Canteens, college halls and small conference venues ask us for a way to bring drinks to guests without tying up a member of staff. They buy from our catalogue and have no technician.

We want a tape-guided drinks carrier: a small self-driving floor vehicle with a tray, from which standing or seated guests take cups. It follows the 30 mm magnetic tape laid in these venues, in both directions, and turns round at the end of an aisle. Floors are indoors, level or gently ramped, and sometimes wet from mopping or spills. It must stop for people, and stay put on a ramp when its power is cut. Staff must be able to push it clear after a stop, and to change worn batteries without taking the body off.

We are a sheet-metal and turning shop. There is no money for moulds or press tools, and one fitter builds each vehicle.

| Need | Target or limit |
|---|---|
| Yearly volume | 100 |
| Cups, as the venues use | 17 of 300 ml; rim 80, foot 58, height 86 mm |
| Load on the tray | 15 kg |
| Supply | 24 V, 6 h at a mean 40 W |
| Circle needed to turn round | 600 mm at most |
| Cup tops above the floor | 650 to 850 mm |
| Empty mass, for two people to lift | 60 kg at most |
| Speed among people | 0.3 m/s at most |
| Speed in closed corridors | 0.6 m/s at least |
| Push on a person when it touches one | 150 N at most |
| Ramp | 5 degrees, loaded |
| Square door sill | 5 mm, loaded, both directions |
| Tilt without falling over | 10 degrees, loaded |
| Works cost | 2,500 dollars at most |

## Design

## What the aisle, the ramp and a guest's shin ask

My mass budget is 45 kg, but the pieces add up to nearer 51. I therefore size for 51 kg empty and 66 kg loaded.

- Ramp: 66 × 9.81 × sin 5° = 56 N, or 2.1 N m at each of two 150 mm wheels.
- Contact at 0.25 m/s: ½ × 66 × 0.25² = 2.1 J to absorb.
- Energy: 40 W × 6 h = 240 Wh.

## Choices that fix the layout

| Choice | Taken | Rejected, and why |
|---|---|---|
| Cups | Rows of 3, 4, 3, 4, 3 at 90 mm pitch | A 4 × 5 grid: its corner cups reach 265 mm from the middle, which leaves 35 mm for rim and bumper |
| Plan | Twelve sides, 440 × 400 mm | A rectangle: 586 × 524 mm over the bumper has a diagonal of 786 mm |
| Drive | Two driven wheels at mid-length, four castors | One steered wheel: it turns about the fixed axle. With that 150 mm off the middle, the far end sweeps a radius of 443 mm |
| Wheel mounting | Sprung drive wheels | Rigid: with two castors on a 5 mm sill the middle rises 2.5 mm, and the drive wheels hang |
| Contact | Sliding bumper ring with a soft edge | The edge alone: 2.1 J over a plain 3 mm hollow means about 700 N, and even a 36 mm hollow leaves only 10 N to the limit |
| Skin | Folded sheet | Mouldings: each 10,000 dollars of tooling adds 100 dollars to every vehicle of the first year |
| Battery | Sealed lead-acid | Lithium: lighter, but the mass limit doesn't need that, and it costs more |

## Keeping the tyres on the floor

Each drive wheel hangs on a 5 mm steel arm, pivoted 125 mm ahead of the axle. The spring presses 195 mm behind the pivot with 48 N, which gives 48 × 195 / 125 = 75 N at the wheel. The weight of arm, motor and wheel adds about 40 N. Rubber stops limit the wheel to about 8 mm each way.

Both arms pivot at the front, 42 mm above the floor. A tyre force therefore changes both wheel loads alike, by 42/125 = 0.34 of itself. With one arm leading and one trailing, the loads would differ and pull the vehicle off its line.

## Motor, brake and shaft

The motor gives 0.19 N m. Through 30:1 at 80% that is 4.5 N m at the wheel, against 2.1 N m for the ramp before rolling losses. At 85 rpm the vehicle runs at 0.67 m/s. A 0.1 N m spring-applied brake holds 3 N m at each wheel, so the pair holds 80 N against 56 N.

Motor and brake reach 19 mm past the middle of the vehicle. The two gearboxes lean opposite ways, so that each brake passes beside the other side's motor.

The gearbox gives torque only; two 6002 bearings carry the wheel. If the drive wheels carry everything, each takes 320 N, 25 mm outside the outer bearing. The 15 mm shaft then sees 320 × 25 / 331 = 24 MPa. The outer bearing sees 320 × 44 / 19 = 740 N, well inside its static rating of 2,850 N.

## Stopping before and after a touch

Ten infrared switches, one on each end facet, stop the vehicle at 0.5 m/s². From 0.25 m/s that takes 63 mm plus reaction time. A safety laser scanner would see more, but would take a large share of the cost aim.

The bumper is one welded ring that slides 24 mm along the line of travel. Its two springs work against each other at 2.6 N/mm each, and both stay loaded over the whole stroke. A switch opens after about 4 mm and the brakes close. The loaded vehicle stops in about 22 mm, if the brakes take the 0.8 J that the springs leave, at 2 × 2.6 × 22 = 114 N. Even with the ring fully pushed in and its edge squeezed by 30 mm, the face stands 4 mm ahead of the middle sensor.

Sides rely on the soft edge. At a corner met at 0.25 m/s the ring still slides, but its facet there faces 47° off the line of travel. Behind a thin edge a shin could so take 114 / cos 47° = 167 N, and more through friction in the guides. The edge is therefore hollow for 36 mm all round. Its folded walls take up 6 mm, and the other 30 mm would do even without the ring: 2 × 2.1 J / 30 mm = 140 N, if the force rises evenly from zero. That needs a test. The bumper can't absorb 0.67 m/s, so a floor card allows that speed only in closed corridors.

## A body that opens where it wears

A 6 mm base plate carries drives, castors and bumper. Posts, 25 mm pillars and tube rails carry the white body and the tray. The gap at the pillars has a job: a red base shell lifts 24.5 mm, which takes its legs 0.5 mm over the bumper, and then draws off. With it, the finger guard and the side skirt away, a wheel slides 17 mm off its shaft and drops out.

The batteries leave through a hatch, once one thumb screw and their leads are undone. A screwed cover on the far side opens on fuses and plugs.

## Power and cables

Two 12 V 12 Ah blocks hold 288 Wh. The stop button, both bumper switches and both safety edges lie in one normally closed loop; opening it cuts the drives and closes the brakes. A guarded button frees the brakes only while held.

Motor phases rise through one gland in the body floor and all other leads that leave the chassis through a second. The glands take the pull of the swinging arms off the board plugs. Each edge lead has an arch of slack for the bumper's stroke.

## Materials and processes for 100 a year

| Pieces | Material | Process, and what it asks |
|---|---|---|
| Base plate | S235, 6 mm | Laser, drilled; thick enough for M6 threads |
| Body, shells, skirts, decks | DC01, 1 to 2 mm | Laser, folded; plain bends, mostly with inside radius equal to thickness |
| Tray, cup deck | Stainless 304, 1.2 mm | Laser, folded; the tray's corners are step-bent in six flats and its seams welded |
| Arms, pivot brackets | S235, 5 mm | Laser, folded, eyes finished in line |
| Posts, rails | S235 tube | Sawn square, welded |
| Bumper ring | S235 tube, 16 × 2 mm | Two equal halves, six bends of one radius in one plane |
| Wheel shaft, pivot pin | C45 | Turned; the shaft's bearing seat is ground |
| Bearing housing, pillar | 6061 | Turned |
| Slide pads, spring seats, tipping stops | Acetal | Turned |
| Electronics plate | 5052, 2 mm | Laser; bare, to cool the drivers |
| Hatch pull | PETG | Printed; no mould |

Motors, brakes, wheels, castors, sensors and the safety edge are bought.

## Order of building

1. Weld and coat the frames, shells, bumper and tray.
2. Build both drives on the bench and slide them into the base plate from the sides.
3. Fit posts, castors and bumper, and set its switches; then wheels, skirts and tipping stops.
4. Fit base deck, pillars, body floor, frame sides, batteries and the tested electronics plate.
5. Lower the white shell, then fit liners, top deck and tray. The red shells follow, and last the cup deck with its cups.

## Check against the brief

| Target | Verdict |
|---|---|
| 17 cups | Met: 3 + 4 + 3 + 4 + 3, with 80 mm rims at 90 mm pitch |
| 30 mm tape, both ways | To be tested: an eight-point sensor at each end, 25 mm above the floor |
| Stop for people | To be tested on dark clothing, with the sensors set to 600, 350 and 150 mm from middle to corner |
| 15 kg on the tray | To be tested |
| 24 V, 6 h at 40 W | Missed with worn blocks, to be tested with new ones: 288 Wh for 240 Wh, and the 6 h must be over before the battery falls to the parking voltage of 22 V. In 6 h such blocks give about 0.85 × 288 = 245 Wh, and worn to 80% only 196 Wh. Such deep daily discharge shortens battery life, so larger blocks must be chosen |
| Turning circle 600 mm | Met as drawn: about 588 mm over the bumper's soft edge. To be checked with the castors farther out |
| Cup tops 650 to 850 mm | Met: 733 mm |
| 60 kg empty | Met: about 51 kg |
| 0.3 and 0.6 m/s | Met: 0.25 and 0.67 m/s |
| 150 N on a person | Missed at shoe height, to be tested above it: 114 N at the ends; 140 N at the corners and sides, if the edge's force rises evenly. A shoe lower than the bumper's underside, at 82 mm, meets the steel skirt and no switch: a sensing edge must reach lower |
| Ramp 5° | To be tested: torque and brakes suffice, wet grip is unproven. Rear uphill, each tyre needs 28 / (115 − 0.34 × 28) = 0.27 of grip to stand still, and more to climb; with less, the springs must press harder. Splashes on the brakes need a test too |
| Sill 5 mm, both ways | Missed: fully loaded, it can't start rear first against one. No stopping place may lie at a sill; stopped there by a guest, the controller backs it off and takes a run, to be tested loaded. The miss stays open: larger castor wheels or stronger wheel springs have to be worked out |
| Tilt 10° | Met, with the tipping stops. Along the line of travel a castor can trail to 102 mm from the middle, and with 230 of 647 N on the sprung drive wheels the uphill castors lift at 10°. The body then leans at most atan(14/105) = 7.6° farther, onto stops 207 mm out. With the loaded centre of mass at about 373 mm it would pass them only at atan(207/373) = 29°. Sideways a castor can trail to 122 mm, and all stay down: 647 N × 55 mm = 36 N m, against 28 N m from the drive wheels. That holds for a centred load; 15 kg set more than 50 mm off the middle lifts castors, and has to be worked out with the wider base |
| Pushing it clear | To be tested: the brakes come free with charge left and the stop button unlatched, as a pressed one keeps them shut; a flat battery needs the charger plugged in, so the controller is to read the battery's voltage, not yet in the model, and park it at 22 V, while the charge still frees the brakes. The gearboxes' drag has to be measured |
| Battery change | Met, through the hatch: 98 × 95 mm blocks, 126 × 154 mm opening |
| 2,500 dollars | Not costed: bought pieces and shop hours must be added up before release; served by folded sheet, lead-acid blocks and infrared switches |

The short castor base is the price of the small circle. I estimate that a push of 39 N along the line of travel, at the empty tray's rim, already lifts the trailing castors; this needs a test. On its castors alone it would fall over at 500 × 102 / 705 = 72 N or less. Four acetal tipping stops therefore hang 14 mm above the floor, 207 mm from the middle; the foot of a 5° ramp takes 113 × tan 5° = 10 mm of that. Leaning on two of them, with the centre of mass kept at its loaded height for safety, it falls at about 500 × (205 − 49) / 705 = 111 N. Pushed the other way, against its last travel, it tips over castors at 146 mm and meets the stops only after atan(14/61) = 13°. Once its drive wheels hang, at 3°, that takes 500 × (146 − 20) / 705 = 89 N. The stops then hold no more than 500 × (202 − 83) / 705 = 84 N, so it falls at about 89 N.

Sideways there is no room for such stops. There it falls at about 500 × 122 / 705 = 87 N, with whoever leans on it. The castors must stand farther out, and the tray lower if need be; how far has to be worked out, within the 600 mm circle.

Open points, not yet in the model that follows: the wider castor base, larger battery blocks, a sensing edge that reaches lower, and larger castor wheels or stronger wheel springs for the sill. No release without them. Mass, battery hatch and turning circle have to be checked again with them.

The controller's program, with the run-up at sills and the parking voltage, is due before delivery. So is a divider on the relay board that brings it the battery's voltage; the list of inputs has none yet.

design.py (build123d, millimetres) builds the pieces and their assembly, and ends with product, the parts list, where each made piece names the folder of its shop programs. Its other words: bodies: what moves as one, the first standing still; joins: how the copies of a body hold; joints: a tree, each at 0 in the pose drawn; stops: copies that meet at the end of a range; couples: gears, screws, belts and cables; followers: pushed along until they touch; rolls: how it runs on the floor; springs: their two ends; cables: drawn only; order: each copy with the way it comes from, and how far; show: about six seconds of the product at work; along: threaded on before the wire is fixed; carries: the load of its use; yearly: how many are made in a year; spec: the ratings, loads, sizes and flows of such a product; drives: what moves each axis; tools: tool points with their payload; unit: two parts of one bought reducer or screw. Part 1 of 4:

FILE: design.py
"""Tape-guided drinks carrier: two sprung drive wheels, four castors, a twelve-sided steel body and a tray for 17 cups.

X is the direction of travel, the front is at -X, and the controls face -Y, which is the left side.
"""
from math import acos, atan2, cos, degrees, dist, hypot, radians, sin, tan

from build123d import *


# ---------------------------------------------------------------- plan and levels
SIDE_X, SIDE_Y = 114, 200  # end of a flat side
CHEEK_X, CHEEK_Y = 189, 132  # crease between the corner facet and the next
NOSE_X, NOSE_Y = 220, 36  # end of the middle facet
SKIRT_Z = 22  # ground clearance
BASE_Z, BASE_T = 74, 6  # underside and thickness of the base plate, which takes threads up to M6
RED_Z0, RED_Z1 = 107, 225  # red cover
WHITE_Z0, RIM_Z, TOP_Z = 250, 498, 640  # white body: lower edge, rim of the pockets, top
SHELL_T, DECK_T, BRACKET_T, LINER_T, ARM_T = 1.2, 1.5, 2, 1, 5  # sheet; inside radius = thickness
EDGE_BREAK = 0.3  # brushed on the cut edges of the large sheets where a hand meets them
CLEAR = {3: 3.4, 4: 4.5, 5: 5.5, 6: 6.6, 8: 9, 10: 11}  # clearance holes
FLOATING_HOLE = 5.5  # for an M4 screw into a weldment
CLINCH = {3: (4.2, 6.3, 1.5), 4: (5.4, 7.9, 2), 5: (6.4, 8.7, 2)}  # hole, body and height of a self-clinching nut
STANDOFF_D, STANDOFF_L = 4.2, 10  # self-clinching standoff M3
STUD_HOLE = 7  # clears the flange of an ISO 13918 weld stud M4, with room to set the piece

# ---------------------------------------------------------------- tray and cups
TRAY_X, TRAY_R, TRAY_FLATS = 218, 125, 6  # half length; each corner is step-bent in flats
TRAY_Z0, TRAY_Z1 = 640.5, 705
TRAY_PAD_D, TRAY_PAD_T = 30, 6
TRAY_SCREW_X, TRAY_SCREW_Y = 120, 125  # between the cups
CUP_DECK_Z, CUP_DECK_GAP, CUP_DECK_LEG, CUP_HOLE = 673, 0.8, 100, 66
CUP_RIM, CUP_FOOT, CUP_H, CUP_WALL, CUP_FLATS = 80, 58, 86, 1.2, 14
CUP_PITCH, CUP_ROWS = 90, (3, 4, 3, 4, 3)

# ---------------------------------------------------------------- white body
POCKET_X, POCKET_Z, POCKET_R = 90, 488, 20  # back wall, floor and radius of the pocket at each end
ROOF_Z, ROOF_ANGLE = 569, 40  # where the pocket's roof leaves the back wall, and its slope
LINER_GAP, LINER_LAP = 3, 2  # the dark seam round the liner; the side panels' edges stand proud of it
SEAL_W, SEAL_PROUD, SEAL_FOOT, SEAL_TOP = 4, 1, (6, 3), 630  # edge seal in that seam: its bead's free width and height, its foot under the liner, its upper ends
LINER_SCREW_X, LINER_SCREW_Y = 203, 23
LINER_FLANGE_W, LINER_NUT_X, LINER_NUT_Y = 260, 181, 60
PANEL_FLANGE_L, PANEL_FLANGE_W, PANEL_NUT_X, PANEL_NUT_IN = 170, 20, 65, 12  # top flange of the side panels
ANGLE_L, ANGLE_H, FOOT_W, FOOT_HOLE_IN = 60, 17, 18, 12.5  # spot-welded angles inside the shell
EYE_Z, EYE_D, EYE_HOLE, EYE_OUT, EYE_IN = 285, 18, 18.5, 15, 30  # infrared switches, M18 x 1
EYE_NUT_AF, EYE_NUT_T, EYE_NOSE_D, EYE_NOSE_L = 25, 7, 17, 4
EYE_LEAD_OUT, EYE_LEAD_Z = 12, 308
BUTTON_X, BUTTON_Z, BUTTON_HOLE = 56.5, 590, 22.3  # 22 mm panel buttons
BEZEL_D, BEZEL_H, CAP_D, CAP_OUT, BUTTON_TRAVEL, BUTTON_IN = 25, 6, 20, 11, 2.5, 36
KNOB_Z, KNOB_D, KNOB_TOP_D, KNOB_H, KNOB_TURN, KNOB_DISH = 527, 21, 16, 13, 60, (12, 0.8)
SWITCH_HOLE, SWITCH_IN = 10.2, 30  # M10 bush of the main switch
METER_Z, METER_W, METER_H, METER_OUT, METER_WINDOW = 463, 60, 36, 2.5, (45, 23)
METER_CUT, METER_IN = (55, 31), 32
SPEAKER_AT, SPEAKER_W, SPEAKER_PITCH, SPEAKER_IN, SPEAKER_HOLE, SPEAKER_EYE = (55, 335), 66, 54, 33, 4, 6  # on the far side
CHARGE_AT, CHARGE_HOLE, CHARGE_IN = (-32, 335), 16.2, 13  # GX16 socket on the far side
RELEASE_AT, RELEASE_GUARD = (-88, 608), 13  # hold-to-run button that frees the brakes: on the far side, under the thumb of a hand on the tray's rim, sunk in a tall bezel
SERVICE_AT, SERVICE_OPENING, SERVICE_COVER, SERVICE_PITCH = (9, 505), (122, 210), (158, 234), (142, 95)  # way to fuses, plugs and boards on the far side

# ---------------------------------------------------------------- hatch
OPENING_W, OPENING_Z0, OPENING_Z1, HATCH_GAP = 126, 259, 413, 1.5
PULL_W, PULL_H, PULL_Z = 88, 32, 355
PULL_DEPTH, PULL_LIP, PULL_WALL, PULL_STUD = 14, 8, 2, 30
HATCH_T, HINGE_Z, HINGE_IN, HINGE_PLAY, HATCH_OPEN = 2, 274, 12, 0.6, 90
HINGE_D, HINGE_HOLE, LUG_HOLE = 6, 6.3, 4.2  # shoulder screw M4, its hole in the hatch and in the frame
HATCH_FLANGE, HATCH_LEG, HATCH_TAB = 20, 44, 9  # side flanges, with legs whose tabs stop the open hatch
FRAME_W, FRAME_Z1, FRAME_STUD_X, FRAME_STUD_Z = 180, 438, 80, (295, 426)
CATCH_PITCH, CATCH_IN = 35, 7.4  # screws of the magnetic catch

# ---------------------------------------------------------------- frame
PILLAR_X, PILLAR_Y, PILLAR_D = 168, 120, 28
LOWER_POST_X = 150  # the posts stand inside the pillars, clear of the bumper's stroke
PILLAR_SPIGOT, PILLAR_HOLE, SPIGOT_L = 12, 12.3, 1.2
TUBE, TUBE_WALL, TUBE_R, RAIL_H, RAIL_L, RAIL_ACCESS, POST_X = 20, 2, 2.5, 30, 360, 12, 75
FLOOR_GAP, DECK_GAP, SEAM_GAP = 1, 0.5, 0.5  # round the body floor and the base deck, and at each end of a base shell
RISER_X, RISER_Y, RISER_HOLE, RISER_BORE = 95, 70, 35, 28  # the motors' phases rise at -Y, all other leads at +Y
RISER_LEADS = {  # where a gland in the body floor grips each lead: x, y, diameter
    "left phases": (100, -70, 5), "right phases": (90, -70, 5),
    "left hall": (97, 61, 4), "right hall": (87, 73, 4), "left brake": (90, 62, 3), "right brake": (87, 67, 3),
    "front bumper": (102, 76, 3), "rear bumper": (104, 70, 3), "reader": (90, 78, 4), "front tape": (97, 79, 4), "rear tape": (102, 64, 4)}
VENT_X, VENT_PITCH, VENT_SLOT = -85, 16, (50, 6)  # in the body floor
BATTERY_L, BATTERY_W, BATTERY_H = 151, 98, 95  # sealed lead-acid block 12 V 12 Ah
TERMINAL_X, TERMINAL_IN = 35, 15
BATTERY_GAP, BATTERY_PAD = 3, (60, 50, 6)  # a foam pad between the blocks takes up their tolerance in length
CRADLE_FRONT, CRADLE_WALL, CRADLE_STUD_X = -155, 25, 57
STRAP_W, STRAP_SCREW_Y, STRAP_END = 36, -171, -181  # the strap's foot lies higher than the open hatch and its pull
FOAM_SIZE, FOAM_GAP = (25, 280, 3), 2  # foam tape under the strap, and the gap that it is squeezed into

# ---------------------------------------------------------------- chassis
SIDE_SKIRT_L, END_SKIRT_SHORT, SKIRT_R = 184, 12, 10  # the end skirt stops short of the corner facets
SIDE_SKIRT_FLANGE, SIDE_SKIRT_HOLE_IN, SIDE_SKIRT_SCREW_X = 13.5, 7.5, 86
END_SKIRT_FLANGE, END_SKIRT_HOLE_IN, END_SKIRT_TAB, END_SKIRT_PITCH = 20, 12, 56, 36
LEG_D, LEG_L, LEG_IN, LEG_X, LEG_ANGLE_L = 7.1, 30, 26, 97, 30  # self-clinching standoffs M4 under the base shells
GUARD_L, GUARD_FOOT_L, GUARD_Z, GUARD_SCREW_X = 170, 150, 101, 55  # finger guard beside each drive wheel, on the side skirt
CASTOR_X, CASTOR_Y, CASTOR_D, CASTOR_W, CASTOR_TRAIL = 124, 144, 50, 20, 22
CASTOR_STEM = 20
TIP_X, TIP_Y, TIP_D, TIP_GAP, TIP_RECESS = 207, 38, 16, 14, 16  # tipping stops near the ends: their height above the floor, and the recess for the screw's head
BASE_R, SPINE_Y, BAY_X, BAY_TAB_X, BAY_ARM_Y, BAY_WHEEL_X, BAY_WHEEL_Y, BAY_R = 60, 49, 58, 93, 122, 79, 152, 4  # a bay for each drive, open to the side
READER_SIZE, READER_PITCH, READER_SPACER, READER_LEAD = (80, 60, 12), 96, 35, (95, 15)
TAPE_X, TAPE_Z, TAPE_SIZE, TAPE_SCREW_Y, TAPE_SCREW_Z, TAPE_FOOT_X = 180, 40, (140, 30, 16), 22, 43, 165
TAPE_LEAD_X, TAPE_LEAD_Y, LEAD_HOLE = 160, -60, 14

# ---------------------------------------------------------------- bumper
BUMPER_SIDE, BUMPER_CHEEK, BUMPER_R = (122, 213), (203, 138), 100  # corners and bend radius of its tube's centre line
BUMPER_NOSE, BUMPER_Z = (244, 38), 93
PAD_H, PAD_FACE, PAD_BACK = 22, 49, 10  # safety edge round the tube: its height, and how far it reaches out and in from the tube's centre
PAD_CHAMBER, PAD_CHAMBER_IN = (36, 16), 22  # hollow into which the edge's tip gives by 30, and its middle from the face
CONTACT_D, CONTACT_IN, CONTACT_SHORT = 3, 3, 3  # contact chain, in a channel of the tip; it ends short of the other half's
BUMPER_TUBE, BUMPER_WALL, PAD_PLAY, PAD_SLIT, PAD_WINDOW = 16, 2, 0.1, 1, (50, 11)  # steel core, and the edge's slit seat on it
PAD_LEAD_Y, PAD_LEAD_Z, PAD_LEAD_RISE = 21, 97.5, 165  # the edge's lead runs in over the tongue, and at this x arches across to the switch
BUMPER_TRAVEL = 24  # it slides in between base plate and red cover
TONGUE_X0, TONGUE_X1, TONGUE_SHOULDER, TONGUE_W, TONGUE_NECK = 114, 214, 220, 100, 44
TONGUE_GAP, TONGUE_GAP_END, TONGUE_SEAT, SEAT_X = 52, 198, 30, 184  # between its two prongs, and the spring's seat that is folded up there
CAM_X, CAM_LIFT, CAM_ANGLE = 145, 2.6, 30  # ramp on a prong's edge: the switch opens after about 4, and rides on the land for the rest
SLEEVE_X, SLEEVE_Y, SLEEVE_D, SLEEVE_FLANGE, SLEEVE_FLANGE_T = 179, 38, 12, 20, 3
SLEEVE_PLAY, SLOT_PLAY = 1.2, 0.6  # over the tongue, 0.55 is left when plate, coat, pad and sleeve are all at their worst
SLIDE_PAD_D, SLIDE_PAD_BORE, SLIDE_PAD_T = 24, 12.5, 8  # faced to within 0.05
BUMPER_SPRING_Z, BUMPER_SPRING_D, BUMPER_WIRE, BUMPER_SPRING_COILS, BUMPER_SPRING_L, BUMPER_SPRING_FREE = 117, 21, 2.2, 14, 67, 94  # 2.6 N/mm each
ROD_D, ROD_L, ROD_TAP, ROD_HOLE = 14, 97, 14, 16  # guides the spring, and runs free through the tongue's seat
BUMPER_BRACKET_W, BUMPER_SCREW = 48, (140, 17)
MICRO_HOLES, MICRO_T, MICRO_HINGE, MICRO_PLUG = (22.2, 10.3), 10.3, (-11.5, 8.2), (-3, -11.5)  # V3 microswitch
MICRO_TILT, MICRO_SWING, ROLLER_AT, ROLLER_D, ROLLER_X = 6.9, 6.8, (25, 3.6), 4.8, 144  # its roller lever, and where the roller meets the tongue
CARRIER_SIZE, CARRIER_Y, CARRIER_SCREW, CARRIER_SETTING = (32, 48), 14, (8, 28), 5  # slotted plate that sets the switch's trip point

# ---------------------------------------------------------------- drive unit; sizes along the axle count from the robot's middle
WHEEL_D, WHEEL_W, TRACK, TYRE_T = 150, 28, 340, 6
TREAD_GROOVES, TREAD_GROOVE, TREAD_RIB = 24, (2.5, 2), 4  # cross grooves on each shoulder, their width and depth, and the unbroken middle rib
HUB_RECESS_D, HUB_RECESS, HUB_HOLES, HUB_HOLE_D, HUB_PCD = 122, 11, 6, 25, 78
SHAFT_D, SHAFT_PLAY, SHAFT_START, COLLAR_D, SHAFT_TAP = 15, 0.02, 70, 19, 14
KEY, KEY_SHAFT_DEPTH, KEY_HUB_DEPTH, KEYS = 5, 3, 2.3, ((90, 25), (164.5, 14))  # DIN 6885 A: middle and length
BEARING_D, BEARING_W, SPACER_L, SPACER_BORE = 32, 9, 10, 28  # 6002
INNER_SPACER_BORE, INNER_SPACER_COLLAR, SEAT_LEAD_IN = 15.5, (27.6, 3), (14.7, 0.8)  # the collar centres it in the outer spacer until the shaft is in
SHAFT_GROOVE, BORE_GROOVE, PIN_GROOVE = (14.3, 1.1), (33.7, 1.3), (9.6, 1.1)  # DIN 471 15, DIN 472 32, DIN 471 10
ARM_Y = 113  # inner face of the swing arm, which carries the gearbox
HOUSING_L, HOUSING_D, HOUSING_LIP, FLANGE_D, FLANGE_T, FLANGE_PCD = 39, 44, 2.5, 76, 8, 62
PILOT_D, PILOT_L = 38, 3  # the gearbox's pilot
SPIGOT_GAP, ARM_HOLE_PLAY = 0.5, 0.4  # the housing stops short of the gearbox, so that the screws clamp the arm
GEARBOX_W, GEARBOX_T, GEARBOX_TILT = 80, 48, 57
STAGES = ((36, 6), (20, 4))  # pitch radii of wheel and pinion, from the output: 6 x 5 = 30
MOTOR_D, MOTOR_L, BRAKE_D, BRAKE_L, BRAKE_PCD, BRAKE_PLUG_Z = 76, 64, 37, 20, 31, 13
PIVOT_X, PIVOT_Z, ARM_EYE_R = -125, 42, 16  # both arms pivot at the front and low down, so that both wheels take a push alike
CRANK_X, CRANK_IN, CRANK_ANGLE, ARM_HEEL_X = -50, 40, 45, -20  # the arm steps inward, past the castor
PIN_D, PIN_PLAY, PIN_HEAD, PIN_HEAD_T, BOSS_D, BOSS_NECK, BUSH_D, BUSH_L, BUSH_FLANGE = 10, 0.03, 14, 3, 22, 20, 12, 10, 18
FORK_Y0, FORK_Y1, FORK_L, FORK_EYE_R, FORK_PLAY, FORK_PITCH = 29, 91, 50, 14, 0.3, (36, 16)  # pivot bracket, under the base plate
GUIDE_X, GUIDE_Y, GUIDE_BOLT_L, GUIDE_NUT_H = 70, 138, 130, 6.8  # M8 bolt that guides the wheel's spring
TAB_Z, TAB_W, TAB_OUT, TAB_SLOT = 113, 34, 153, (19, 10)  # the arm's tab under the spring
SPRING_D, SPRING_WIRE, SPRING_COILS, SPRING_L, SPRING_FREE = 28, 2, 7, 70, 106  # 48 N as fitted; the nut sets each wheel to 115 N, for grip at a 5 mm sill
SEAT_D, SEAT_T, SEAT_BORE, SEAT_STEP, SEAT_SLEEVE_D, SEAT_SLEEVE_L = 30, 4, 8.5, (23.4, 4), 15, 49
RUBBER_D, RUBBER_BORE, RUBBER_T = 16, 7.5, 8  # the stops grip the guide bolt

# ---------------------------------------------------------------- electronics; places on the plate are (towards -Y, height)
PLATE_W, PLATE_Z0, PLATE_Z1, PLATE_SCREW_Z = 270, 398, 632, (480, 620)
DRIVER_AT, DRIVER_PITCH = ((54, 435), (-54, 435)), 92
FUSES_AT, CONVERTER_AT, VOICE_AT, MODULE_PITCH = (-72, 495), (-72, 545), (-72, 600), 64
JUNCTION_X, JUNCTION_PITCH = 140, 124
BOARD_T, BOARD_HOLE, BOARD_HOLE_IN = 1.6, 3.2, 5
RELAY_AT, RELAY_SIZE = (40, 510), (130, 70)
CONTROLLER_AT, CONTROLLER_SIZE = (35, 590), (140, 76)
# Each kind of plug has one job on the two boards, so that a lead fits no socket where it would do harm:
# PH3 24 V logic, XH3 5 V, PH2 brakes, XH2 bare contacts, PH6 release button, XH6 drivers, PH7 from board to board, XH7 infrared switches.
RELAY_SOCKETS = {  # reference: kind, x, y
    "J1": ("XT60", -45, -15), "J2": ("VH2", 25, -25), "J3": ("VH2", 45, -25),  # battery, right and left driver
    "J4": ("PH3", -50, 25), "J5": ("PH3", -41, 25), "J6": ("XH5", -28, 25),  # converter, meter, stop button
    "J7": ("XH2", -15, 25), "J8": ("XH2", -5, 25), "J9": ("PH7", 15, 25),  # front and rear bumper switch, controller
    "J10": ("PH2", 35, 25), "J11": ("PH2", 45, 25), "J12": ("XH2", -10, 16),  # right and left brake, start button
    "J13": ("PH6", -26, 16), "J14": ("VH3", -43, 15), "J15": ("XT30", -56, 15)}  # release button, charging socket, 5 A fuse; the robot has one VH3 and one XT30
CONTROLLER_SOCKETS = {
    "J1": ("XH3", -50, -30), "J2": ("XH6", -30, -30), "J3": ("XH6", -5, -30),  # 5 V, right and left driver
    "J4": ("PH7", 20, -30), "J5": ("XH2", 45, -30), "J6": ("XH4", -50, 30),  # relay board, start button, voice module
    "J7": ("XH7", -30, 30), "J8": ("XH7", -5, 30),  # front and rear infrared switches
    "J9": ("XH4", 20, 30), "J10": ("XH4", 35, 30), "J11": ("XH4", 50, 30)}  # RS-485: tape sensors, card reader
XH_WAYS, PH_WAYS = (2, 3, 4, 5, 6, 7), (2, 3, 6, 7)
SOCKETS = {"XT60": (16, 8.2, 24), "XT30": (10.2, 5.2, 16), "VH2": (7.9, 8.5, 16), "VH3": (11.8, 8.5, 16),  # with its plug in
           **{f"XH{n}": (2.5 * n + 2.4, 5.8, 10) for n in XH_WAYS}, **{f"PH{n}": (2 * n + 1.9, 4.5, 8) for n in PH_WAYS}}
POWER_PINS = {"XT60": (2, 7.2, 4.5), "XT30": (2, 5, 2.7), "VH2": (2, 3.96, 1.7), "VH3": (3, 3.96, 1.7)}  # ways, pitch and hole

LOW, HIGH = (Align.CENTER, Align.CENTER, Align.MIN), (Align.CENTER, Align.CENTER, Align.MAX)
RISING = (Align.CENTER, Align.MIN)
FLIP = Rot(180, 0, 0)


# ---------------------------------------------------------------- helpers
def four(x, y):
    return [(x, y), (-x, y), (-x, -y), (x, -y)]


def both(points):
    """The points, and the same turned half round."""
    return [*points, *[(-x, -y) for x, y in points]]


def mirrored(points):
    """An outline from its right half."""
    return [*points, *[(-x, y) for x, y in reversed(points)]]


def polar(radius, angle):
    return radius * cos(radians(angle)), radius * sin(radians(angle))


def towards(a, b, length):
    return tuple(p + (q - p) * length / dist(a, b) for p, q in zip(a, b))


def heading(a, b):
    return degrees(atan2(b[1] - a[1], b[0] - a[0]))


def crease(outline, i):
    """The angle by which a closed outline turns at its point i."""
    before, here, after = (outline[k % len(outline)] for k in (i - 1, i, i + 1))
    return (heading(here, after) - heading(before, here)) % 360


def setback(radius, angle):
    return radius * tan(radians(angle / 2))


def inset(outline, by):
    """A closed anticlockwise outline, moved inward."""
    steps = [polar(by / cos(radians(crease(outline, i) / 2)), heading(outline[i - 1], p) + 90 + crease(outline, i) / 2) for i, p in enumerate(outline)]
    return [(x + dx, y + dy) for (x, y), (dx, dy) in zip(outline, steps)]


def stretch(outline, first, last, t, gap=0):
    """Part of a closed outline, whose ends meet their neighbours at the inside corner and leave a vee for the weld, or stop a gap short."""
    points = [outline[i % len(outline)] for i in range(first, last + 1)]
    return [towards(points[0], points[1], setback(t, crease(outline, first)) + gap), *points[1:-1], towards(points[-1], points[-2], setback(t, crease(outline, last)) + gap)]


def wall(a, b):
    """The outer face of an upright wall from a to b: x along it from its middle, y the height, z inward."""
    return Plane(((a[0] + b[0]) / 2, (a[1] + b[1]) / 2, 0), x_dir=(*polar(1, heading(b, a)), 0), z_dir=(*polar(1, heading(a, b) + 90), 0))


def band(points, t):
    """Section of a bent strip whose outer face runs anticlockwise through the points."""
    with BuildSketch(mode=Mode.PRIVATE) as section:
        with BuildLine():
            FilletPolyline(*points, radius=2 * t)
            offset(amount=t, side=Side.LEFT)
        make_face()
    return section.sketch


def fold(plane, x, y, turn, length, angle, t, radius=None):
    """Adds a bend to the sheet that lies from 0 to t on the plane, and gives the plane of its flange.

    The bend starts at (x, y) and leads along +y, turned by turn; a positive angle folds towards +z."""
    radius = radius or t
    root, centre = plane.location * Pos(x, y) * Rot(0, 0, turn), t + radius if angle > 0 else -radius
    section = Face(Wire.make_polygon([(-length / 2, 0, 0), (length / 2, 0, 0), (length / 2, 0, t), (-length / 2, 0, t)]))
    revolve(section.moved(root), Axis((0, 0, centre), (1 if angle > 0 else -1, 0, 0)).located(root), abs(angle))
    return Plane(root * Pos(0, 0, centre) * Rot(angle, 0, 0) * Pos(0, 0, -centre))


def flange(plane, length, width, t, holes=(), d=0, corner=3):
    """Adds a plain flange with rounded corners after a bend."""
    with BuildSketch(plane, mode=Mode.PRIVATE) as outline:
        Rectangle(length, width, align=RISING)
        fillet(outline.vertices().group_by(Axis.Y)[-1], corner)
        if holes:
            with Locations(*holes):
                Circle(d / 2, mode=Mode.SUBTRACT)
    extrude(outline.sketch, t, dir=plane.z_dir)


def notch(length, t):
    """Room for a bend that starts inside a blank's edge, with a round-ended relief at each end."""
    width = 1.5 * t
    with BuildSketch(mode=Mode.PRIVATE) as room:
        Rectangle(length + 2 * width, 6 * t, align=RISING)
        with Locations(((length + width) / 2, 0), (-(length + width) / 2, 0)):
            SlotCenterToCenter(1.5 * t, width, rotation=90)
    return room.sketch


def cut_edges(part, t):
    """Where the two sides of a sheet meet its cut faces."""
    across = part.edges().filter_by(GeomType.LINE).filter_by(lambda e: abs(e.length - t) < 1e-4)
    return part.faces().filter_by(lambda f: any(e in across for e in f.edges())).edges() - across


def outer_edges(part):
    """The outline of a flat sheet, on both of its sides."""
    return [edge for side in part.faces().sort_by(SortBy.AREA)[-2:] for edge in side.outer_wire().edges()]


def largest_opening(part):
    """Its edges on both sides of a panel."""
    return [edge for side in part.faces().sort_by(SortBy.AREA)[-2:] for edge in side.inner_wires().sort_by(SortBy.LENGTH)[-1].edges()]


def break_edges(edges, size):
    """A size of 0 leaves the sheet as it comes from the laser."""
    if size:
        chamfer(edges, size)


def turned(points):
    """Half section of a round piece, from its (diameter, z) corners."""
    with BuildSketch(Plane.XZ, mode=Mode.PRIVATE) as section:
        Polygon(*[(d / 2, z) for d, z in points], align=None)
    return section.sketch


# ---------------------------------------------------------------- sizes that follow
PLAN = both([(SIDE_X, -SIDE_Y), (CHEEK_X, -CHEEK_Y), (NOSE_X, -NOSE_Y), (NOSE_X, NOSE_Y), (CHEEK_X, CHEEK_Y), (SIDE_X, SIDE_Y)])
FACETS = [wall(a, b) for a, b in zip(PLAN[:5], PLAN[1:6])]  # of the rear end
CONTROL_SIDE, FAR_SIDE = wall(PLAN[11], PLAN[0]).location, wall(PLAN[5], PLAN[6]).location
CORNER_ANGLE = crease(PLAN, 0)
TRAY_PLAN = [(x + dx, y + dy) for quarter, (x, y) in enumerate(four(TRAY_X - TRAY_R, SIDE_Y - TRAY_R))
             for dx, dy in (polar(TRAY_R, 90 * (quarter + k / TRAY_FLATS)) for k in range(TRAY_FLATS + 1))]
CUPS = [((row - 2) * CUP_PITCH * sin(radians(60)), (k - (count - 1) / 2) * CUP_PITCH) for row, count in enumerate(CUP_ROWS) for k in range(count)]
END_SKIRT = [towards(PLAN[1], PLAN[2], END_SKIRT_SHORT), PLAN[2], PLAN[3], towards(PLAN[4], PLAN[3], END_SKIRT_SHORT)]
END_SKIRT_WALLS = [wall(a, b) for a, b in zip(END_SKIRT, END_SKIRT[1:])]
BUMPER_QUARTER = [BUMPER_NOSE, BUMPER_CHEEK, BUMPER_SIDE, (0, BUMPER_SIDE[1])]
BUMPER_PATH = [*[(x, -y) for x, y in reversed(BUMPER_QUARTER)], *BUMPER_QUARTER]

BASE_TOP, BASE_DECK_Z, FLOOR_TOP, TOP_DECK_Z = BASE_Z + BASE_T, RED_Z1 - DECK_T, WHITE_Z0 + BRACKET_T, TOP_Z - DECK_T
RAIL_TOP, TRAY_FLOOR_Z = FLOOR_TOP + RAIL_H, TOP_Z + TRAY_PAD_T
LOWER_POST_L, UPPER_POST_L, PILLAR_L = BASE_DECK_Z - BASE_TOP - 2 * BASE_T, TOP_DECK_Z - RAIL_TOP - BASE_T, WHITE_Z0 - RED_Z1
BATTERY_Z, BATTERY_MIDDLE = RAIL_TOP + BRACKET_T, CRADLE_FRONT + BATTERY_L + BATTERY_GAP / 2
CRADLE_BACK, STRAP_Z = CRADLE_FRONT + 2 * BATTERY_L + BATTERY_GAP, BATTERY_Z + BATTERY_H + FOAM_GAP
HATCH_W, HINGE_SHOULDER = OPENING_W - 2 * HATCH_GAP, HINGE_PLAY + HATCH_T + 0.4
TONGUE_Z, BRACKET_X = BASE_TOP + SLIDE_PAD_T, SEAT_X - BUMPER_SPRING_L
ROLLER = Vector(MICRO_HINGE) + Vector(ROLLER_AT).rotate(Axis.Z, MICRO_TILT)  # its axis on the switch, when free
MICRO_X, MICRO_Y = ROLLER_X + ROLLER.X, TONGUE_W / 2 + ROLLER_D / 2 + ROLLER.Y
SLEEVE_L = SLIDE_PAD_T + ARM_T + SLEEVE_PLAY

AXLE_Z, HUB_D, WHEEL_Y = WHEEL_D / 2, WHEEL_D - 2 * TYRE_T, (TRACK - WHEEL_W) / 2
HUB_END = WHEEL_Y + WHEEL_W - HUB_RECESS
SEAT_END = ARM_Y + HOUSING_L - HOUSING_LIP  # the outer bearing lies against the housing's lip
SEAT_START = SEAT_END - 2 * BEARING_W - SPACER_L
PIVOT_UP, FORK_Y = PIVOT_Z - AXLE_Z, (FORK_Y0 + FORK_Y1) / 2
BOSS_Y, BOSS_L = FORK_Y0 + ARM_T + 1 + FORK_PLAY, FORK_Y1 - FORK_Y0 - 2 * (ARM_T + 1 + FORK_PLAY)
LAYSHAFT_X, MOTOR_X = sum(STAGES[0]), sum(STAGES[0]) + sum(STAGES[1])
FLANGE_HOLES = [polar(FLANGE_PCD / 2, 45 + 90 * k) for k in range(4)]  # on the gearbox, before it is tilted
BRAKE_HOLES = [polar(BRAKE_PCD / 2, 90 + 120 * k) for k in range(3)]
DROOP_Z, BUMP_Z = BASE_TOP + GUIDE_NUT_H + RUBBER_T, TAB_Z + SPRING_L - SEAT_SLEEVE_L - RUBBER_T  # faces of the two rubber stops

FORK_SCREWS = [(PIVOT_X + x, side * FORK_Y + y) for side in (-1, 1) for x, y in four(FORK_PITCH[0] / 2, FORK_PITCH[1] / 2)]
GUIDES, RISERS = [(GUIDE_X, -GUIDE_Y), (GUIDE_X, GUIDE_Y)], [(RISER_X, -RISER_Y), (RISER_X, RISER_Y)]
BASE_LEADS, READER_SCREWS = [*both([(TAPE_LEAD_X, TAPE_LEAD_Y)]), READER_LEAD], both([(READER_PITCH / 2, 0)])
SKIRT_SCREWS = both([(k * SIDE_SKIRT_SCREW_X, SIDE_SKIRT_HOLE_IN - SIDE_Y) for k in (-1, 1)]
                    + [tuple(face.from_local_coords((k * END_SKIRT_PITCH / 2, 0, END_SKIRT_HOLE_IN)))[:2] for face in END_SKIRT_WALLS for k in (-1, 1)])
MICRO_SCREWS = [(k * MICRO_HOLES[0] / 2, -k * MICRO_HOLES[1] / 2) for k in (-1, 1)]  # on the switch
CARRIER_SCREWS = both([(MICRO_X + k * CARRIER_SCREW[0], MICRO_Y + CARRIER_SCREW[1]) for k in (-1, 1)])
FOOT_SCREWS = both([tuple(FACETS[i].from_local_coords((k * LINER_SCREW_Y, 0, FOOT_HOLE_IN)))[:2] for i in (0, 4) for k in (-1, 1)])
FLOOR_NUTS, GUARD_SCREWS = FOOT_SCREWS + four(JUNCTION_X, JUNCTION_PITCH / 2), four(GUARD_SCREW_X, SIDE_Y - SIDE_SKIRT_HOLE_IN)
LEG_WALLS = [FACETS[1].location, FACETS[3].location, FAR_SIDE * Pos(LEG_X, 0), FAR_SIDE * Pos(-LEG_X, 0)]  # of the rear base shell
LEGS = both([(-x, -y) for x, y, _ in [(place * Pos(0, 0, LEG_IN)).position for place in LEG_WALLS]])
PANEL_NUTS, LINER_NUTS = four(PANEL_NUT_X, SIDE_Y - PANEL_NUT_IN), four(LINER_NUT_X, LINER_NUT_Y)
FRAME_STUDS = [(k * FRAME_STUD_X, z) for z in FRAME_STUD_Z for k in (-1, 1)]
PULL_STUDS = [(0, PULL_Z + PULL_LIP / 2 + k * PULL_STUD) for k in (-1, 1)]
SPEAKER_STUDS = [(SPEAKER_AT[0] + x, SPEAKER_AT[1] + y) for x, y in four(SPEAKER_PITCH / 2, SPEAKER_PITCH / 2)]
SERVICE_SCREWS = [(SERVICE_AT[0] + side * SERVICE_PITCH[0] / 2, SERVICE_AT[1] + k * SERVICE_PITCH[1]) for side in (-1, 1) for k in (-1, 0, 1)]
DRIVER_SCREWS = [(u + k * DRIVER_PITCH / 2, v) for u, v in DRIVER_AT for k in (-1, 1)]
MODULE_SCREWS = [(u + k * MODULE_PITCH / 2, v) for u, v in (FUSES_AT, CONVERTER_AT, VOICE_AT) for k in (-1, 1)]
PLATE_SCREWS = [(k * PILLAR_Y, z) for k in (-1, 1) for z in PLATE_SCREW_Z]


def board_holes(size):
    return four(size[0] / 2 - BOARD_HOLE_IN, size[1] / 2 - BOARD_HOLE_IN)


BOARD_SCREWS = [(u + x, v + y) for (u, v), size in ((RELAY_AT, RELAY_SIZE), (CONTROLLER_AT, CONTROLLER_SIZE)) for x, y in board_holes(size)]


def roof_edge(x):
    """Height of the side panel's edge along the pocket's roof."""
    return ROOF_Z - LINER_LAP + (x - POCKET_X) * tan(radians(ROOF_ANGLE))


def arm_stop(face_z, stop_z):
    """The swing of the arm at which a face of its tab meets a rubber stop."""
    x, up = GUIDE_X + RUBBER_D / 2 - PIVOT_X, stop_z - AXLE_Z - PIVOT_UP
    return round(degrees(atan2(up, x) + acos((face_z - AXLE_Z - PIVOT_UP) / hypot(x, up))) - 90, 1)


# ================================================================ tray
def make_tray_rim(edge_break=EDGE_BREAK):
    """Half of the rim, from the middle of one corner to the middle of the opposite one."""
    seam = -TRAY_FLATS // 2 - 1
    with BuildPart() as rim:
        extrude(band(stretch(TRAY_PLAN, seam, seam + len(TRAY_PLAN) // 2, SHELL_T), SHELL_T), TRAY_Z1 - TRAY_Z0, dir=(0, 0, 1))
        edges = cut_edges(rim, SHELL_T)
        weld_roots = edges.filter_by(Axis.Z).sort_by_distance((0, 0, 0))[:2]
        break_edges(edges - weld_roots, edge_break)
    return rim.part


def make_tray_floor():
    with BuildPart() as floor:
        with BuildSketch():
            Polygon(*inset(TRAY_PLAN, SHELL_T + 0.05), align=None)
            with Locations(*four(TRAY_SCREW_X, TRAY_SCREW_Y)):
                Circle(CLEAR[5] / 2, mode=Mode.SUBTRACT)
        extrude(amount=SHELL_T)
    return floor.part


def make_cup_deck(edge_break=EDGE_BREAK):
    """Stands on four folded legs in the tray, and lifts out for washing."""
    t, edge = SHELL_T, SHELL_T + CUP_DECK_GAP
    x, y = TRAY_X - edge - 2 * t, SIDE_Y - edge - 2 * t
    legs = [(0, y, 0), (-x, 0, 90), (0, -y, 180), (x, 0, 270)]
    with BuildPart() as deck:
        with BuildSketch():
            Polygon(*inset(TRAY_PLAN, edge), align=None)
            with Locations(*CUPS):
                Circle(CUP_HOLE / 2, mode=Mode.SUBTRACT)
            with Locations(*[Location((u, v), turn) for u, v, turn in legs]):
                add(notch(CUP_DECK_LEG, t), mode=Mode.SUBTRACT)
        extrude(amount=t)
        for leg in legs:
            flange(fold(Plane.XY, *leg, CUP_DECK_LEG, -90, t), CUP_DECK_LEG, CUP_DECK_Z - TRAY_FLOOR_Z - 3 * t, t)
        break_edges(cut_edges(deck, t), edge_break)
    return deck.part


def make_tray_pad():
    with BuildPart() as pad:
        Cylinder(TRAY_PAD_D / 2, TRAY_PAD_T, align=LOW)
        Hole(CLEAR[6] / 2)
    return pad.part


def make_cup():
    with BuildPart() as cup:
        for wall_t, mode in ((0, Mode.ADD), (CUP_WALL, Mode.SUBTRACT)):
            with BuildSketch(Plane.XY.offset(2 * wall_t)):
                RegularPolygon(CUP_FOOT / 2 - wall_t, CUP_FLATS)
            with BuildSketch(Plane.XY.offset(CUP_H)):
                RegularPolygon(CUP_RIM / 2 - wall_t, CUP_FLATS)
            loft(ruled=True, mode=mode)
    return cup.part


# ================================================================ white body
def side_panel(edge_break):
    """A flat side, cut back at both pockets, with an ear under each end of the tray and a flange under the top deck."""
    t = SHELL_T
    foot, root, back = SIDE_X - setback(t, CORNER_ANGLE), SIDE_X - setback(2 * t, CORNER_ANGLE), POCKET_X + LINER_LAP
    ear_h = TOP_DECK_Z - roof_edge(root)
    ear_l = (ear_h - 3) / tan(radians(ROOF_ANGLE)) / cos(radians(CORNER_ANGLE))
    with BuildPart(mode=Mode.PRIVATE) as panel:
        with BuildSketch() as outline:
            Polygon(*mirrored([(foot, WHITE_Z0), (foot, RIM_Z), (back, RIM_Z), (back, roof_edge(back)), (root, roof_edge(root)), (root, TOP_DECK_Z)]), align=None)
            fillet(outline.vertices().filter_by(lambda v: abs(abs(v.X) - back) < 0.01), POCKET_R)
            with Locations((0, TOP_DECK_Z - 2 * t)):
                add(notch(PANEL_FLANGE_L, t), mode=Mode.SUBTRACT)
        extrude(amount=t)
        edges = cut_edges(panel, t).filter_by_position(Axis.Y, 0, roof_edge(root))
        weld_roots = edges.filter_by(Axis.Y).group_by(Axis.Z)[-1].group_by(SortBy.LENGTH)[-1]
        break_edges(edges - weld_roots, edge_break)
        for side in (-1, 1):
            ear = fold(Plane.XY, side * root, TOP_DECK_Z - ear_h / 2, -90 * side, ear_h, CORNER_ANGLE, t)
            with BuildPart() as wing:
                with BuildSketch(ear):
                    Polygon(*[(side * x, y) for x, y in ((-ear_h / 2, 0), (ear_h / 2, 0), (3 - ear_h / 2, ear_l), (-ear_h / 2, ear_l))][::side], align=None)
                extrude(amount=t)
                break_edges(wing.edges().sort_by(SortBy.LENGTH)[-2:], edge_break)  # its sloping edge
        top = fold(Plane.XY, 0, TOP_DECK_Z - 2 * t, 0, PANEL_FLANGE_L, 90, t)
        flange(top, PANEL_FLANGE_L, PANEL_FLANGE_W - 2 * t, t, [(k * PANEL_NUT_X, PANEL_NUT_IN - 2 * t) for k in (-1, 1)], CLINCH[4][0], 12)
    return panel.part


def make_control_panel(edge_break=EDGE_BREAK):
    with BuildPart() as panel:
        add(side_panel(edge_break))
        with BuildSketch():
            with Locations((-BUTTON_X, BUTTON_Z), (BUTTON_X, BUTTON_Z)):
                Circle(BUTTON_HOLE / 2)
            with Locations((0, KNOB_Z)):
                Circle(SWITCH_HOLE / 2)
            with Locations((0, METER_Z)):
                Rectangle(*METER_CUT)
            with Locations((0, OPENING_Z0)):
                RectangleRounded(OPENING_W, OPENING_Z1 - OPENING_Z0, 1, align=RISING)
        extrude(amount=SHELL_T, mode=Mode.SUBTRACT)
        break_edges(largest_opening(panel), edge_break)
    return panel.part


def make_far_panel(edge_break=EDGE_BREAK):
    with BuildPart() as panel:
        add(side_panel(edge_break))
        with BuildSketch():
            with Locations(SPEAKER_AT):
                Circle(SPEAKER_HOLE / 2)
                for ring in (1, 2, 3):
                    with PolarLocations(2 * SPEAKER_HOLE * ring, 6 * ring):
                        Circle(SPEAKER_HOLE / 2)
            for places, d in (([CHARGE_AT], CHARGE_HOLE), ([RELEASE_AT], BUTTON_HOLE), (SERVICE_SCREWS, CLINCH[4][0])):
                with Locations(*places):
                    Circle(d / 2)
            with Locations(SERVICE_AT):
                RectangleRounded(*SERVICE_OPENING, 8)
        extrude(amount=SHELL_T, mode=Mode.SUBTRACT)
        grille = panel.edges().filter_by(GeomType.CIRCLE).filter_by(lambda e: abs(e.radius - SPEAKER_HOLE / 2) < 1e-4).group_by(Axis.Z)[0]
        break_edges(grille + largest_opening(panel), edge_break)
    return panel.part


def make_service_cover(edge_break=EDGE_BREAK):
    """Lies on the far panel, over the fuse block, the boards' plugs and the programming header."""
    with BuildPart() as cover:
        with BuildSketch():
            with Locations(SERVICE_AT):
                RectangleRounded(*SERVICE_COVER, 8)
            with Locations(*SERVICE_SCREWS):
                Circle(CLEAR[4] / 2, mode=Mode.SUBTRACT)
        extrude(amount=-SHELL_T)
        break_edges(outer_edges(cover), edge_break)
    return cover.part


def make_end_shell(edge_break=EDGE_BREAK):
    with BuildPart() as shell:
        extrude(band(stretch(PLAN, 0, 5, SHELL_T), SHELL_T), RIM_Z - WHITE_Z0, dir=(0, 0, 1))
        edges = cut_edges(shell, SHELL_T)
        weld_roots = edges.filter_by(Axis.Z).sort_by(Axis.Y)[1:-1]
        break_edges(edges - weld_roots, edge_break)
        with Locations(*[facet.location * Pos(0, EYE_Z - WHITE_Z0) for facet in FACETS]):
            Cylinder(EYE_HOLE / 2, 4 * SHELL_T, mode=Mode.SUBTRACT)
    return shell.part


def make_pocket_liner(edge_break=EDGE_BREAK):
    """Floor, back and sloping roof of a pocket; z = 0 is the face of its back, y the height."""
    t, lean = LINER_T, 90 - ROOF_ANGLE
    edge = inset(PLAN, SHELL_T + LINER_GAP)[3:6]
    corner_x, half = edge[2]
    low, high = POCKET_Z + POCKET_R, ROOF_Z - setback(POCKET_R, lean)
    roof_x = POCKET_X + POCKET_R * (1 - cos(radians(lean)))
    roof_l = (TOP_DECK_Z - t - ROOF_Z) / sin(radians(ROOF_ANGLE)) - setback(POCKET_R, lean) - setback(t, ROOF_ANGLE)
    roof_end = roof_x + roof_l * cos(radians(ROOF_ANGLE))
    lip_x = roof_end + t * sin(radians(ROOF_ANGLE))
    with BuildPart() as liner:
        with BuildSketch():
            with Locations((0, low)):
                Rectangle(2 * half, high - low, align=RISING)
        extrude(amount=t)
        with BuildSketch(fold(Plane.XY, 0, low, 180, 2 * half, -90, t, POCKET_R)):
            Polygon(*mirrored([(half, 0), *[(y, x - POCKET_X - POCKET_R) for x, y in reversed(edge)]]), align=None)
            with Locations(*[(k * LINER_SCREW_Y, LINER_SCREW_X - POCKET_X - POCKET_R) for k in (-1, 1)]):
                Circle(CLEAR[4] / 2, mode=Mode.SUBTRACT)
        extrude(amount=t)
        roof = fold(Plane.XY, 0, high, 0, 2 * half, -lean, t, POCKET_R)
        with BuildSketch(roof):
            Polygon(*mirrored([(half, 0), (half, (corner_x - roof_x) / cos(radians(ROOF_ANGLE))), (half - (roof_end - corner_x) * tan(radians(CORNER_ANGLE)), roof_l)]), align=None)
        extrude(amount=t)
        lip = fold(roof, 0, roof_l, 0, LINER_FLANGE_W, -ROOF_ANGLE, t)
        with BuildPart() as tab:  # the seal covers the liner's other edges
            flange(lip, LINER_FLANGE_W, CHEEK_X - lip_x, t, [(k * LINER_NUT_Y, LINER_NUT_X - lip_x) for k in (-1, 1)], CLINCH[4][0])
            root = tab.faces().sort_by(Axis(lip.origin, lip.y_dir))[0]
            break_edges(ShapeList(outer_edges(tab)) - root.edges(), edge_break)
    return liner.part


def liner_layer(proud, t):
    """Section of a layer, t thick, that follows the rear pocket's floor, back and roof, and whose face stands proud of the liner's."""
    back, root = POCKET_X + proud, ROOF_Z - setback(proud, 90 - ROOF_ANGLE)
    with BuildSketch(Plane.XZ, mode=Mode.PRIVATE) as section:
        with BuildLine():
            FilletPolyline((NOSE_X, POCKET_Z + proud), (back, POCKET_Z + proud), (back, root), (back + (SEAL_TOP - root) / tan(radians(ROOF_ANGLE)), SEAL_TOP), radius=POCKET_R - proud)
            offset(amount=t, side=Side.LEFT)
        make_face()
    return section.sketch


def make_liner_seal():
    """One length round floor, back and roof, so that a spill stays in the pocket. Its bead is drawn at its free width; its foot is cut away at the bracket."""
    edge, (foot_w, foot_t) = SHELL_T + LINER_GAP, SEAL_FOOT
    with BuildPart(mode=Mode.PRIVATE) as rebate:
        extrude(liner_layer(SEAL_PROUD, SEAL_PROUD + LINER_T), SIDE_Y, both=True)
        with BuildSketch():
            Polygon(*inset(PLAN, edge), align=None)
        extrude(amount=TOP_Z, mode=Mode.INTERSECT)
    with BuildPart() as seal:
        extrude(liner_layer(SEAL_PROUD, SEAL_PROUD + LINER_T + foot_t), SIDE_Y, both=True)
        with BuildSketch():
            Polygon(*inset(PLAN, edge - SEAL_W), align=None)
            Polygon(*inset(PLAN, edge + foot_w), align=None, mode=Mode.SUBTRACT)
        extrude(amount=SEAL_TOP - SEAL_PROUD, mode=Mode.INTERSECT)
        add(rebate.part, mode=Mode.SUBTRACT)
        with Locations((NOSE_X, 0, POCKET_Z - LINER_T)):
            Box(ANGLE_L, ANGLE_L + 1, 2 * foot_t, align=HIGH, mode=Mode.SUBTRACT)
    return seal.part


def shell_angle(length, width, holes_at, hole_in, d):
    """An angle that is spot-welded to a shell's inside at z = 0; its level leg lies on y = 0."""
    t = BRACKET_T
    with BuildPart(mode=Mode.PRIVATE) as angle:
        flange(Plane((0, 2 * t, 0)), length, ANGLE_H - 2 * t, t)
        leg = fold(Plane.XY, 0, 2 * t, 180, length, 90, t)
        flange(leg, length, width - 2 * t, t, [(x, hole_in - SHELL_T - 2 * t) for x in holes_at], d)
    return angle.part


def make_shell_foot():
    with BuildPart() as foot:
        add(shell_angle(ANGLE_L, FOOT_W, (-LINER_SCREW_Y, LINER_SCREW_Y), FOOT_HOLE_IN, FLOATING_HOLE))
    return foot.part


def make_liner_bracket():
    with BuildPart() as bracket:
        add(shell_angle(ANGLE_L, NOSE_X - LINER_SCREW_X + 6, (-LINER_SCREW_Y, LINER_SCREW_Y), NOSE_X - LINER_SCREW_X, CLINCH[4][0]))
    return bracket.part

def make_top_deck(edge_break=EDGE_BREAK):
    with BuildPart() as deck:
        with BuildSketch() as outline:
            Polygon(*[p for p in PLAN if abs(p[0]) < NOSE_X], align=None)
            fillet(outline.vertices(), 2 * SHELL_T)
            for places, d in ((PANEL_NUTS + LINER_NUTS, FLOATING_HOLE), (four(POST_X, PILLAR_Y), CLEAR[6]), (four(TRAY_SCREW_X, TRAY_SCREW_Y), CLINCH[5][0])):
                with Locations(*places):
                    Circle(d / 2, mode=Mode.SUBTRACT)
        extrude(amount=DECK_T)
        break_edges(outer_edges(deck), edge_break)
    return deck.part


def make_hatch():
    """Flush flap, hinged low down. The tabs on its two legs meet the hatch frame when it lies level."""
    t, z0, z1 = HATCH_T, OPENING_Z0 + HATCH_GAP, OPENING_Z1 - HATCH_GAP
    middle, half = (z0 + z1) / 2, (z1 - z0) / 2
    tab_z1 = HINGE_Z + HINGE_IN - SHELL_T - BRACKET_T
    with BuildPart() as hatch:
        with BuildSketch():
            with Locations((0, middle)):
                Rectangle(HATCH_W - 4 * t, z1 - z0)
            with Locations((0, PULL_Z)):
                RectangleRounded(PULL_W, PULL_H, 1, mode=Mode.SUBTRACT)
        extrude(amount=t)
        for side in (-1, 1):
            cheek = fold(Plane.XY, side * (HATCH_W / 2 - 2 * t), middle, -90 * side, z1 - z0, 90, t)
            corners = [(z1, 0), (z0, 0), (z0, HINGE_IN - 2 * t), (HINGE_Z - 8, HATCH_FLANGE), (HINGE_Z - 8, HATCH_LEG), (tab_z1, HATCH_LEG),
                       (tab_z1, HATCH_LEG - 8), (tab_z1 + 30, HATCH_FLANGE - 2 * t), (z1 - 10, HATCH_FLANGE - 2 * t), (z1, 6)]
            with BuildSketch(cheek):
                Polygon(*[(side * (middle - z), y) for z, y in corners][::side], align=None)
                with Locations((side * (middle - HINGE_Z), HINGE_IN - 2 * t)):
                    Circle(HINGE_HOLE / 2, mode=Mode.SUBTRACT)
            extrude(amount=t)
            tab_l = tab_z1 - HINGE_Z + 8
            flange(fold(cheek, side * (middle - tab_z1 + tab_l / 2), HATCH_LEG, 0, tab_l, -90, t), tab_l, HATCH_TAB, t, corner=1)
    return hatch.part


def make_hatch_frame():
    """Stiffens the opening, and carries the two hinge lugs and a shelf for the catch."""
    t = BRACKET_T
    stile, rail = HATCH_W / 2 + HINGE_PLAY + 2 * t, OPENING_Z1 + 2 * t
    with BuildPart() as frame:
        with BuildSketch() as outline:
            with Locations((0, OPENING_Z0)):
                Rectangle(FRAME_W, FRAME_Z1 - OPENING_Z0, align=RISING)
                Rectangle(2 * stile, rail - OPENING_Z0, align=RISING, mode=Mode.SUBTRACT)
            fillet(outline.vertices(), 2)
            with Locations(*FRAME_STUDS):
                Circle(STUD_HOLE / 2, mode=Mode.SUBTRACT)
        extrude(amount=t)
        for side in (-1, 1):
            flange(fold(Plane.XY, side * stile, HINGE_Z, 90 * side, 22, 90, t), 22, 15, t, [(0, HINGE_IN - SHELL_T - 2 * t)], LUG_HOLE, 6)
        flange(fold(Plane.XY, 0, rail, 180, 50, 90, t), 50, 12, t, [(k * CATCH_PITCH / 2, HATCH_T + CATCH_IN - SHELL_T - 2 * t) for k in (-1, 1)], CLINCH[3][0])
    return frame.part


def make_hatch_pull():
    """A finger pocket behind the slot in the hatch; it reaches up behind the slot's edge."""
    w, h = PULL_W, PULL_H + PULL_LIP
    with BuildPart() as pull:
        with BuildSketch():
            RectangleRounded(w + 2 * PULL_WALL, h + 2 * PULL_WALL, 3)
        extrude(amount=PULL_DEPTH + PULL_WALL)
        fillet(pull.faces().sort_by(Axis.Z)[-1].edges(), 2.5)
        with BuildSketch():
            SlotCenterToCenter(2 * PULL_STUD, 16, rotation=90)
            with Locations((0, -PULL_STUD), (0, PULL_STUD)):
                Circle(STUD_HOLE / 2, mode=Mode.SUBTRACT)
        extrude(amount=3)
        with BuildSketch():
            RectangleRounded(w, h, 1)
        extrude(amount=PULL_DEPTH, mode=Mode.SUBTRACT)
    return pull.part


# ================================================================ red base and bumper
def make_base_shell(edge_break=EDGE_BREAK):
    """One end and one side. Four screws from below hold it; it lifts over the bumper and draws off, which opens the drive bay."""
    with BuildPart() as shell:
        extrude(band(stretch(PLAN, 0, 6, SHELL_T, SEAM_GAP), SHELL_T), RED_Z1 - RED_Z0, dir=(0, 0, 1))
        break_edges(cut_edges(shell, SHELL_T), edge_break)
    return shell.part


def make_leg_angle():
    """Carries one of the standoffs that a base shell stands on."""
    with BuildPart() as angle:
        add(shell_angle(LEG_ANGLE_L, LEG_IN + 8, [0], LEG_IN, LEG_D))
    return angle.part


def deck_outline(edge):
    """A deck inside a shell, with the holes of the pillars and of the two cable risers."""
    with BuildSketch(mode=Mode.PRIVATE) as outline:
        Polygon(*inset(PLAN, edge), align=None)
        fillet(outline.vertices(), 2 * SHELL_T)
        for places, d in ((four(PILLAR_X, PILLAR_Y), PILLAR_HOLE), (RISERS, RISER_HOLE)):
            with Locations(*places):
                Circle(d / 2, mode=Mode.SUBTRACT)
    return outline.sketch


def make_base_deck(edge_break=EDGE_BREAK):
    with BuildPart() as deck:
        extrude(deck_outline(SHELL_T + DECK_GAP), DECK_T, dir=(0, 0, 1))
        break_edges(outer_edges(deck), edge_break)
    return deck.part


def pillar_section():
    spigot, top = PILLAR_SPIGOT, PILLAR_L + SPIGOT_L
    return [(CLEAR[6], -SPIGOT_L), (spigot - 0.8, -SPIGOT_L), (spigot, 0.4 - SPIGOT_L), (spigot, 0), (PILLAR_D - 1, 0), (PILLAR_D, 0.5),
            (PILLAR_D, PILLAR_L - 0.5), (PILLAR_D - 1, PILLAR_L), (spigot, PILLAR_L), (spigot, top - 0.4), (spigot - 0.8, top), (CLEAR[6], top)]


def make_pillar():
    with BuildPart() as pillar:
        revolve(turned(pillar_section()), Axis.Z)
    return pillar.part


def make_side_skirt():
    """Bridges the drive's bay. With it and the red cover off, the wheel slides off its shaft and drops out."""
    t, top = DECK_T, BASE_Z - 2 * DECK_T
    with BuildPart() as skirt:
        flange(Plane((0, top, 0), x_dir=(-1, 0, 0), z_dir=(0, 0, 1)), SIDE_SKIRT_L, top - SKIRT_Z, t, corner=SKIRT_R)
        ledge = fold(Plane.XY, 0, top, 0, SIDE_SKIRT_L, 90, t)
        flange(ledge, SIDE_SKIRT_L, SIDE_SKIRT_FLANGE - 2 * t, t)
        with BuildSketch(ledge):
            for x, d in ((SIDE_SKIRT_SCREW_X, CLEAR[4]), (GUARD_SCREW_X, CLINCH[3][0])):
                with Locations(*[(k * x, SIDE_SKIRT_HOLE_IN - 2 * t) for k in (-1, 1)]):
                    Circle(d / 2)
        extrude(amount=t, mode=Mode.SUBTRACT)
    return skirt.part


def make_end_skirt(edge_break=EDGE_BREAK):
    t, height = DECK_T, BASE_Z - 2 * DECK_T - SKIRT_Z
    with BuildPart() as skirt:
        extrude(band(END_SKIRT, t), height, dir=(0, 0, 1))
        fillet(skirt.edges().group_by(Axis.Z)[0].sort_by(Axis.X)[:2], SKIRT_R)
        break_edges(cut_edges(skirt, t).filter_by_position(Axis.Z, -t, height - t), edge_break)
        holes = [(k * END_SKIRT_PITCH / 2, END_SKIRT_HOLE_IN - 2 * t) for k in (-1, 1)]
        for face in END_SKIRT_WALLS:
            flange(fold(face, 0, height, 0, END_SKIRT_TAB, 90, t), END_SKIRT_TAB, END_SKIRT_FLANGE - 2 * t, t, holes, CLEAR[4])
    return skirt.part


BUMPER_START = Plane((*BUMPER_PATH[0], 0), x_dir=(0, 1, 0), z_dir=(1, 0, 0))  # x points inward


def make_bumper_half():
    with BuildPart() as tube:
        with BuildLine() as path:
            FilletPolyline(*BUMPER_PATH, radius=BUMPER_R)
        with BuildSketch(BUMPER_START):
            Circle(BUMPER_TUBE / 2)
            Circle(BUMPER_TUBE / 2 - BUMPER_WALL, mode=Mode.SUBTRACT)
        sweep(path=path.wire())
    return tube.part


def make_bumper_pad():
    """Profile of the safety edge: hollow behind its tip, slit along its inner side and cut out round the tongue."""
    with BuildPart() as pad:
        with BuildLine() as path:
            FilletPolyline(*BUMPER_PATH, radius=BUMPER_R)
        with BuildSketch(BUMPER_START):
            with Locations(((PAD_BACK - PAD_FACE) / 2, 0)):
                SlotOverall(PAD_FACE + PAD_BACK, PAD_H)
            with Locations((PAD_CHAMBER_IN - PAD_FACE, 0)):
                SlotOverall(*PAD_CHAMBER, mode=Mode.SUBTRACT)
            with Locations((CONTACT_IN - PAD_FACE, 0)):
                Circle((CONTACT_D + PAD_PLAY) / 2, mode=Mode.SUBTRACT)
            Circle((BUMPER_TUBE + PAD_PLAY) / 2, mode=Mode.SUBTRACT)
            Rectangle(PAD_H, PAD_SLIT, align=(Align.MIN, Align.CENTER), mode=Mode.SUBTRACT)
        sweep(path=path.wire())
        with Locations((BUMPER_NOSE[0], 0, TONGUE_Z + ARM_T / 2 - BUMPER_Z)):
            Box(PAD_H, *PAD_WINDOW, align=(Align.MAX, Align.CENTER, Align.CENTER), mode=Mode.SUBTRACT)
    return pad.part


def make_bumper_contact():
    with BuildPart() as chain:
        with BuildLine() as path:
            FilletPolyline(*BUMPER_PATH, radius=BUMPER_R)
        with BuildSketch(BUMPER_START):
            with Locations((CONTACT_IN - PAD_FACE, 0)):
                Circle(CONTACT_D / 2)
        sweep(path=path.wire())
        split(bisect_by=Plane.YZ.offset(CONTACT_SHORT))
    return chain.part


# ================================================================ bought: sensors and controls in the shell; z = 0 is its outer face, +z inward
def make_eye():
    with BuildPart() as eye:
        revolve(turned([(0, 1 - EYE_OUT), (EYE_NOSE_D, 1 - EYE_OUT), (EYE_NOSE_D, EYE_NOSE_L - EYE_OUT), (EYE_D, EYE_NOSE_L - EYE_OUT),
                        (EYE_D, EYE_IN - 1), (EYE_D - 2, EYE_IN), (8, EYE_IN), (6, EYE_IN + 5), (0, EYE_IN + 5)]), Axis.Z)
    return eye.part


def make_eye_lens():
    with BuildPart() as lens:
        Cylinder(EYE_NOSE_D / 2, 1, align=LOW)
        chamfer(lens.edges().sort_by(Axis.Z)[0], 0.3)
    return lens.part
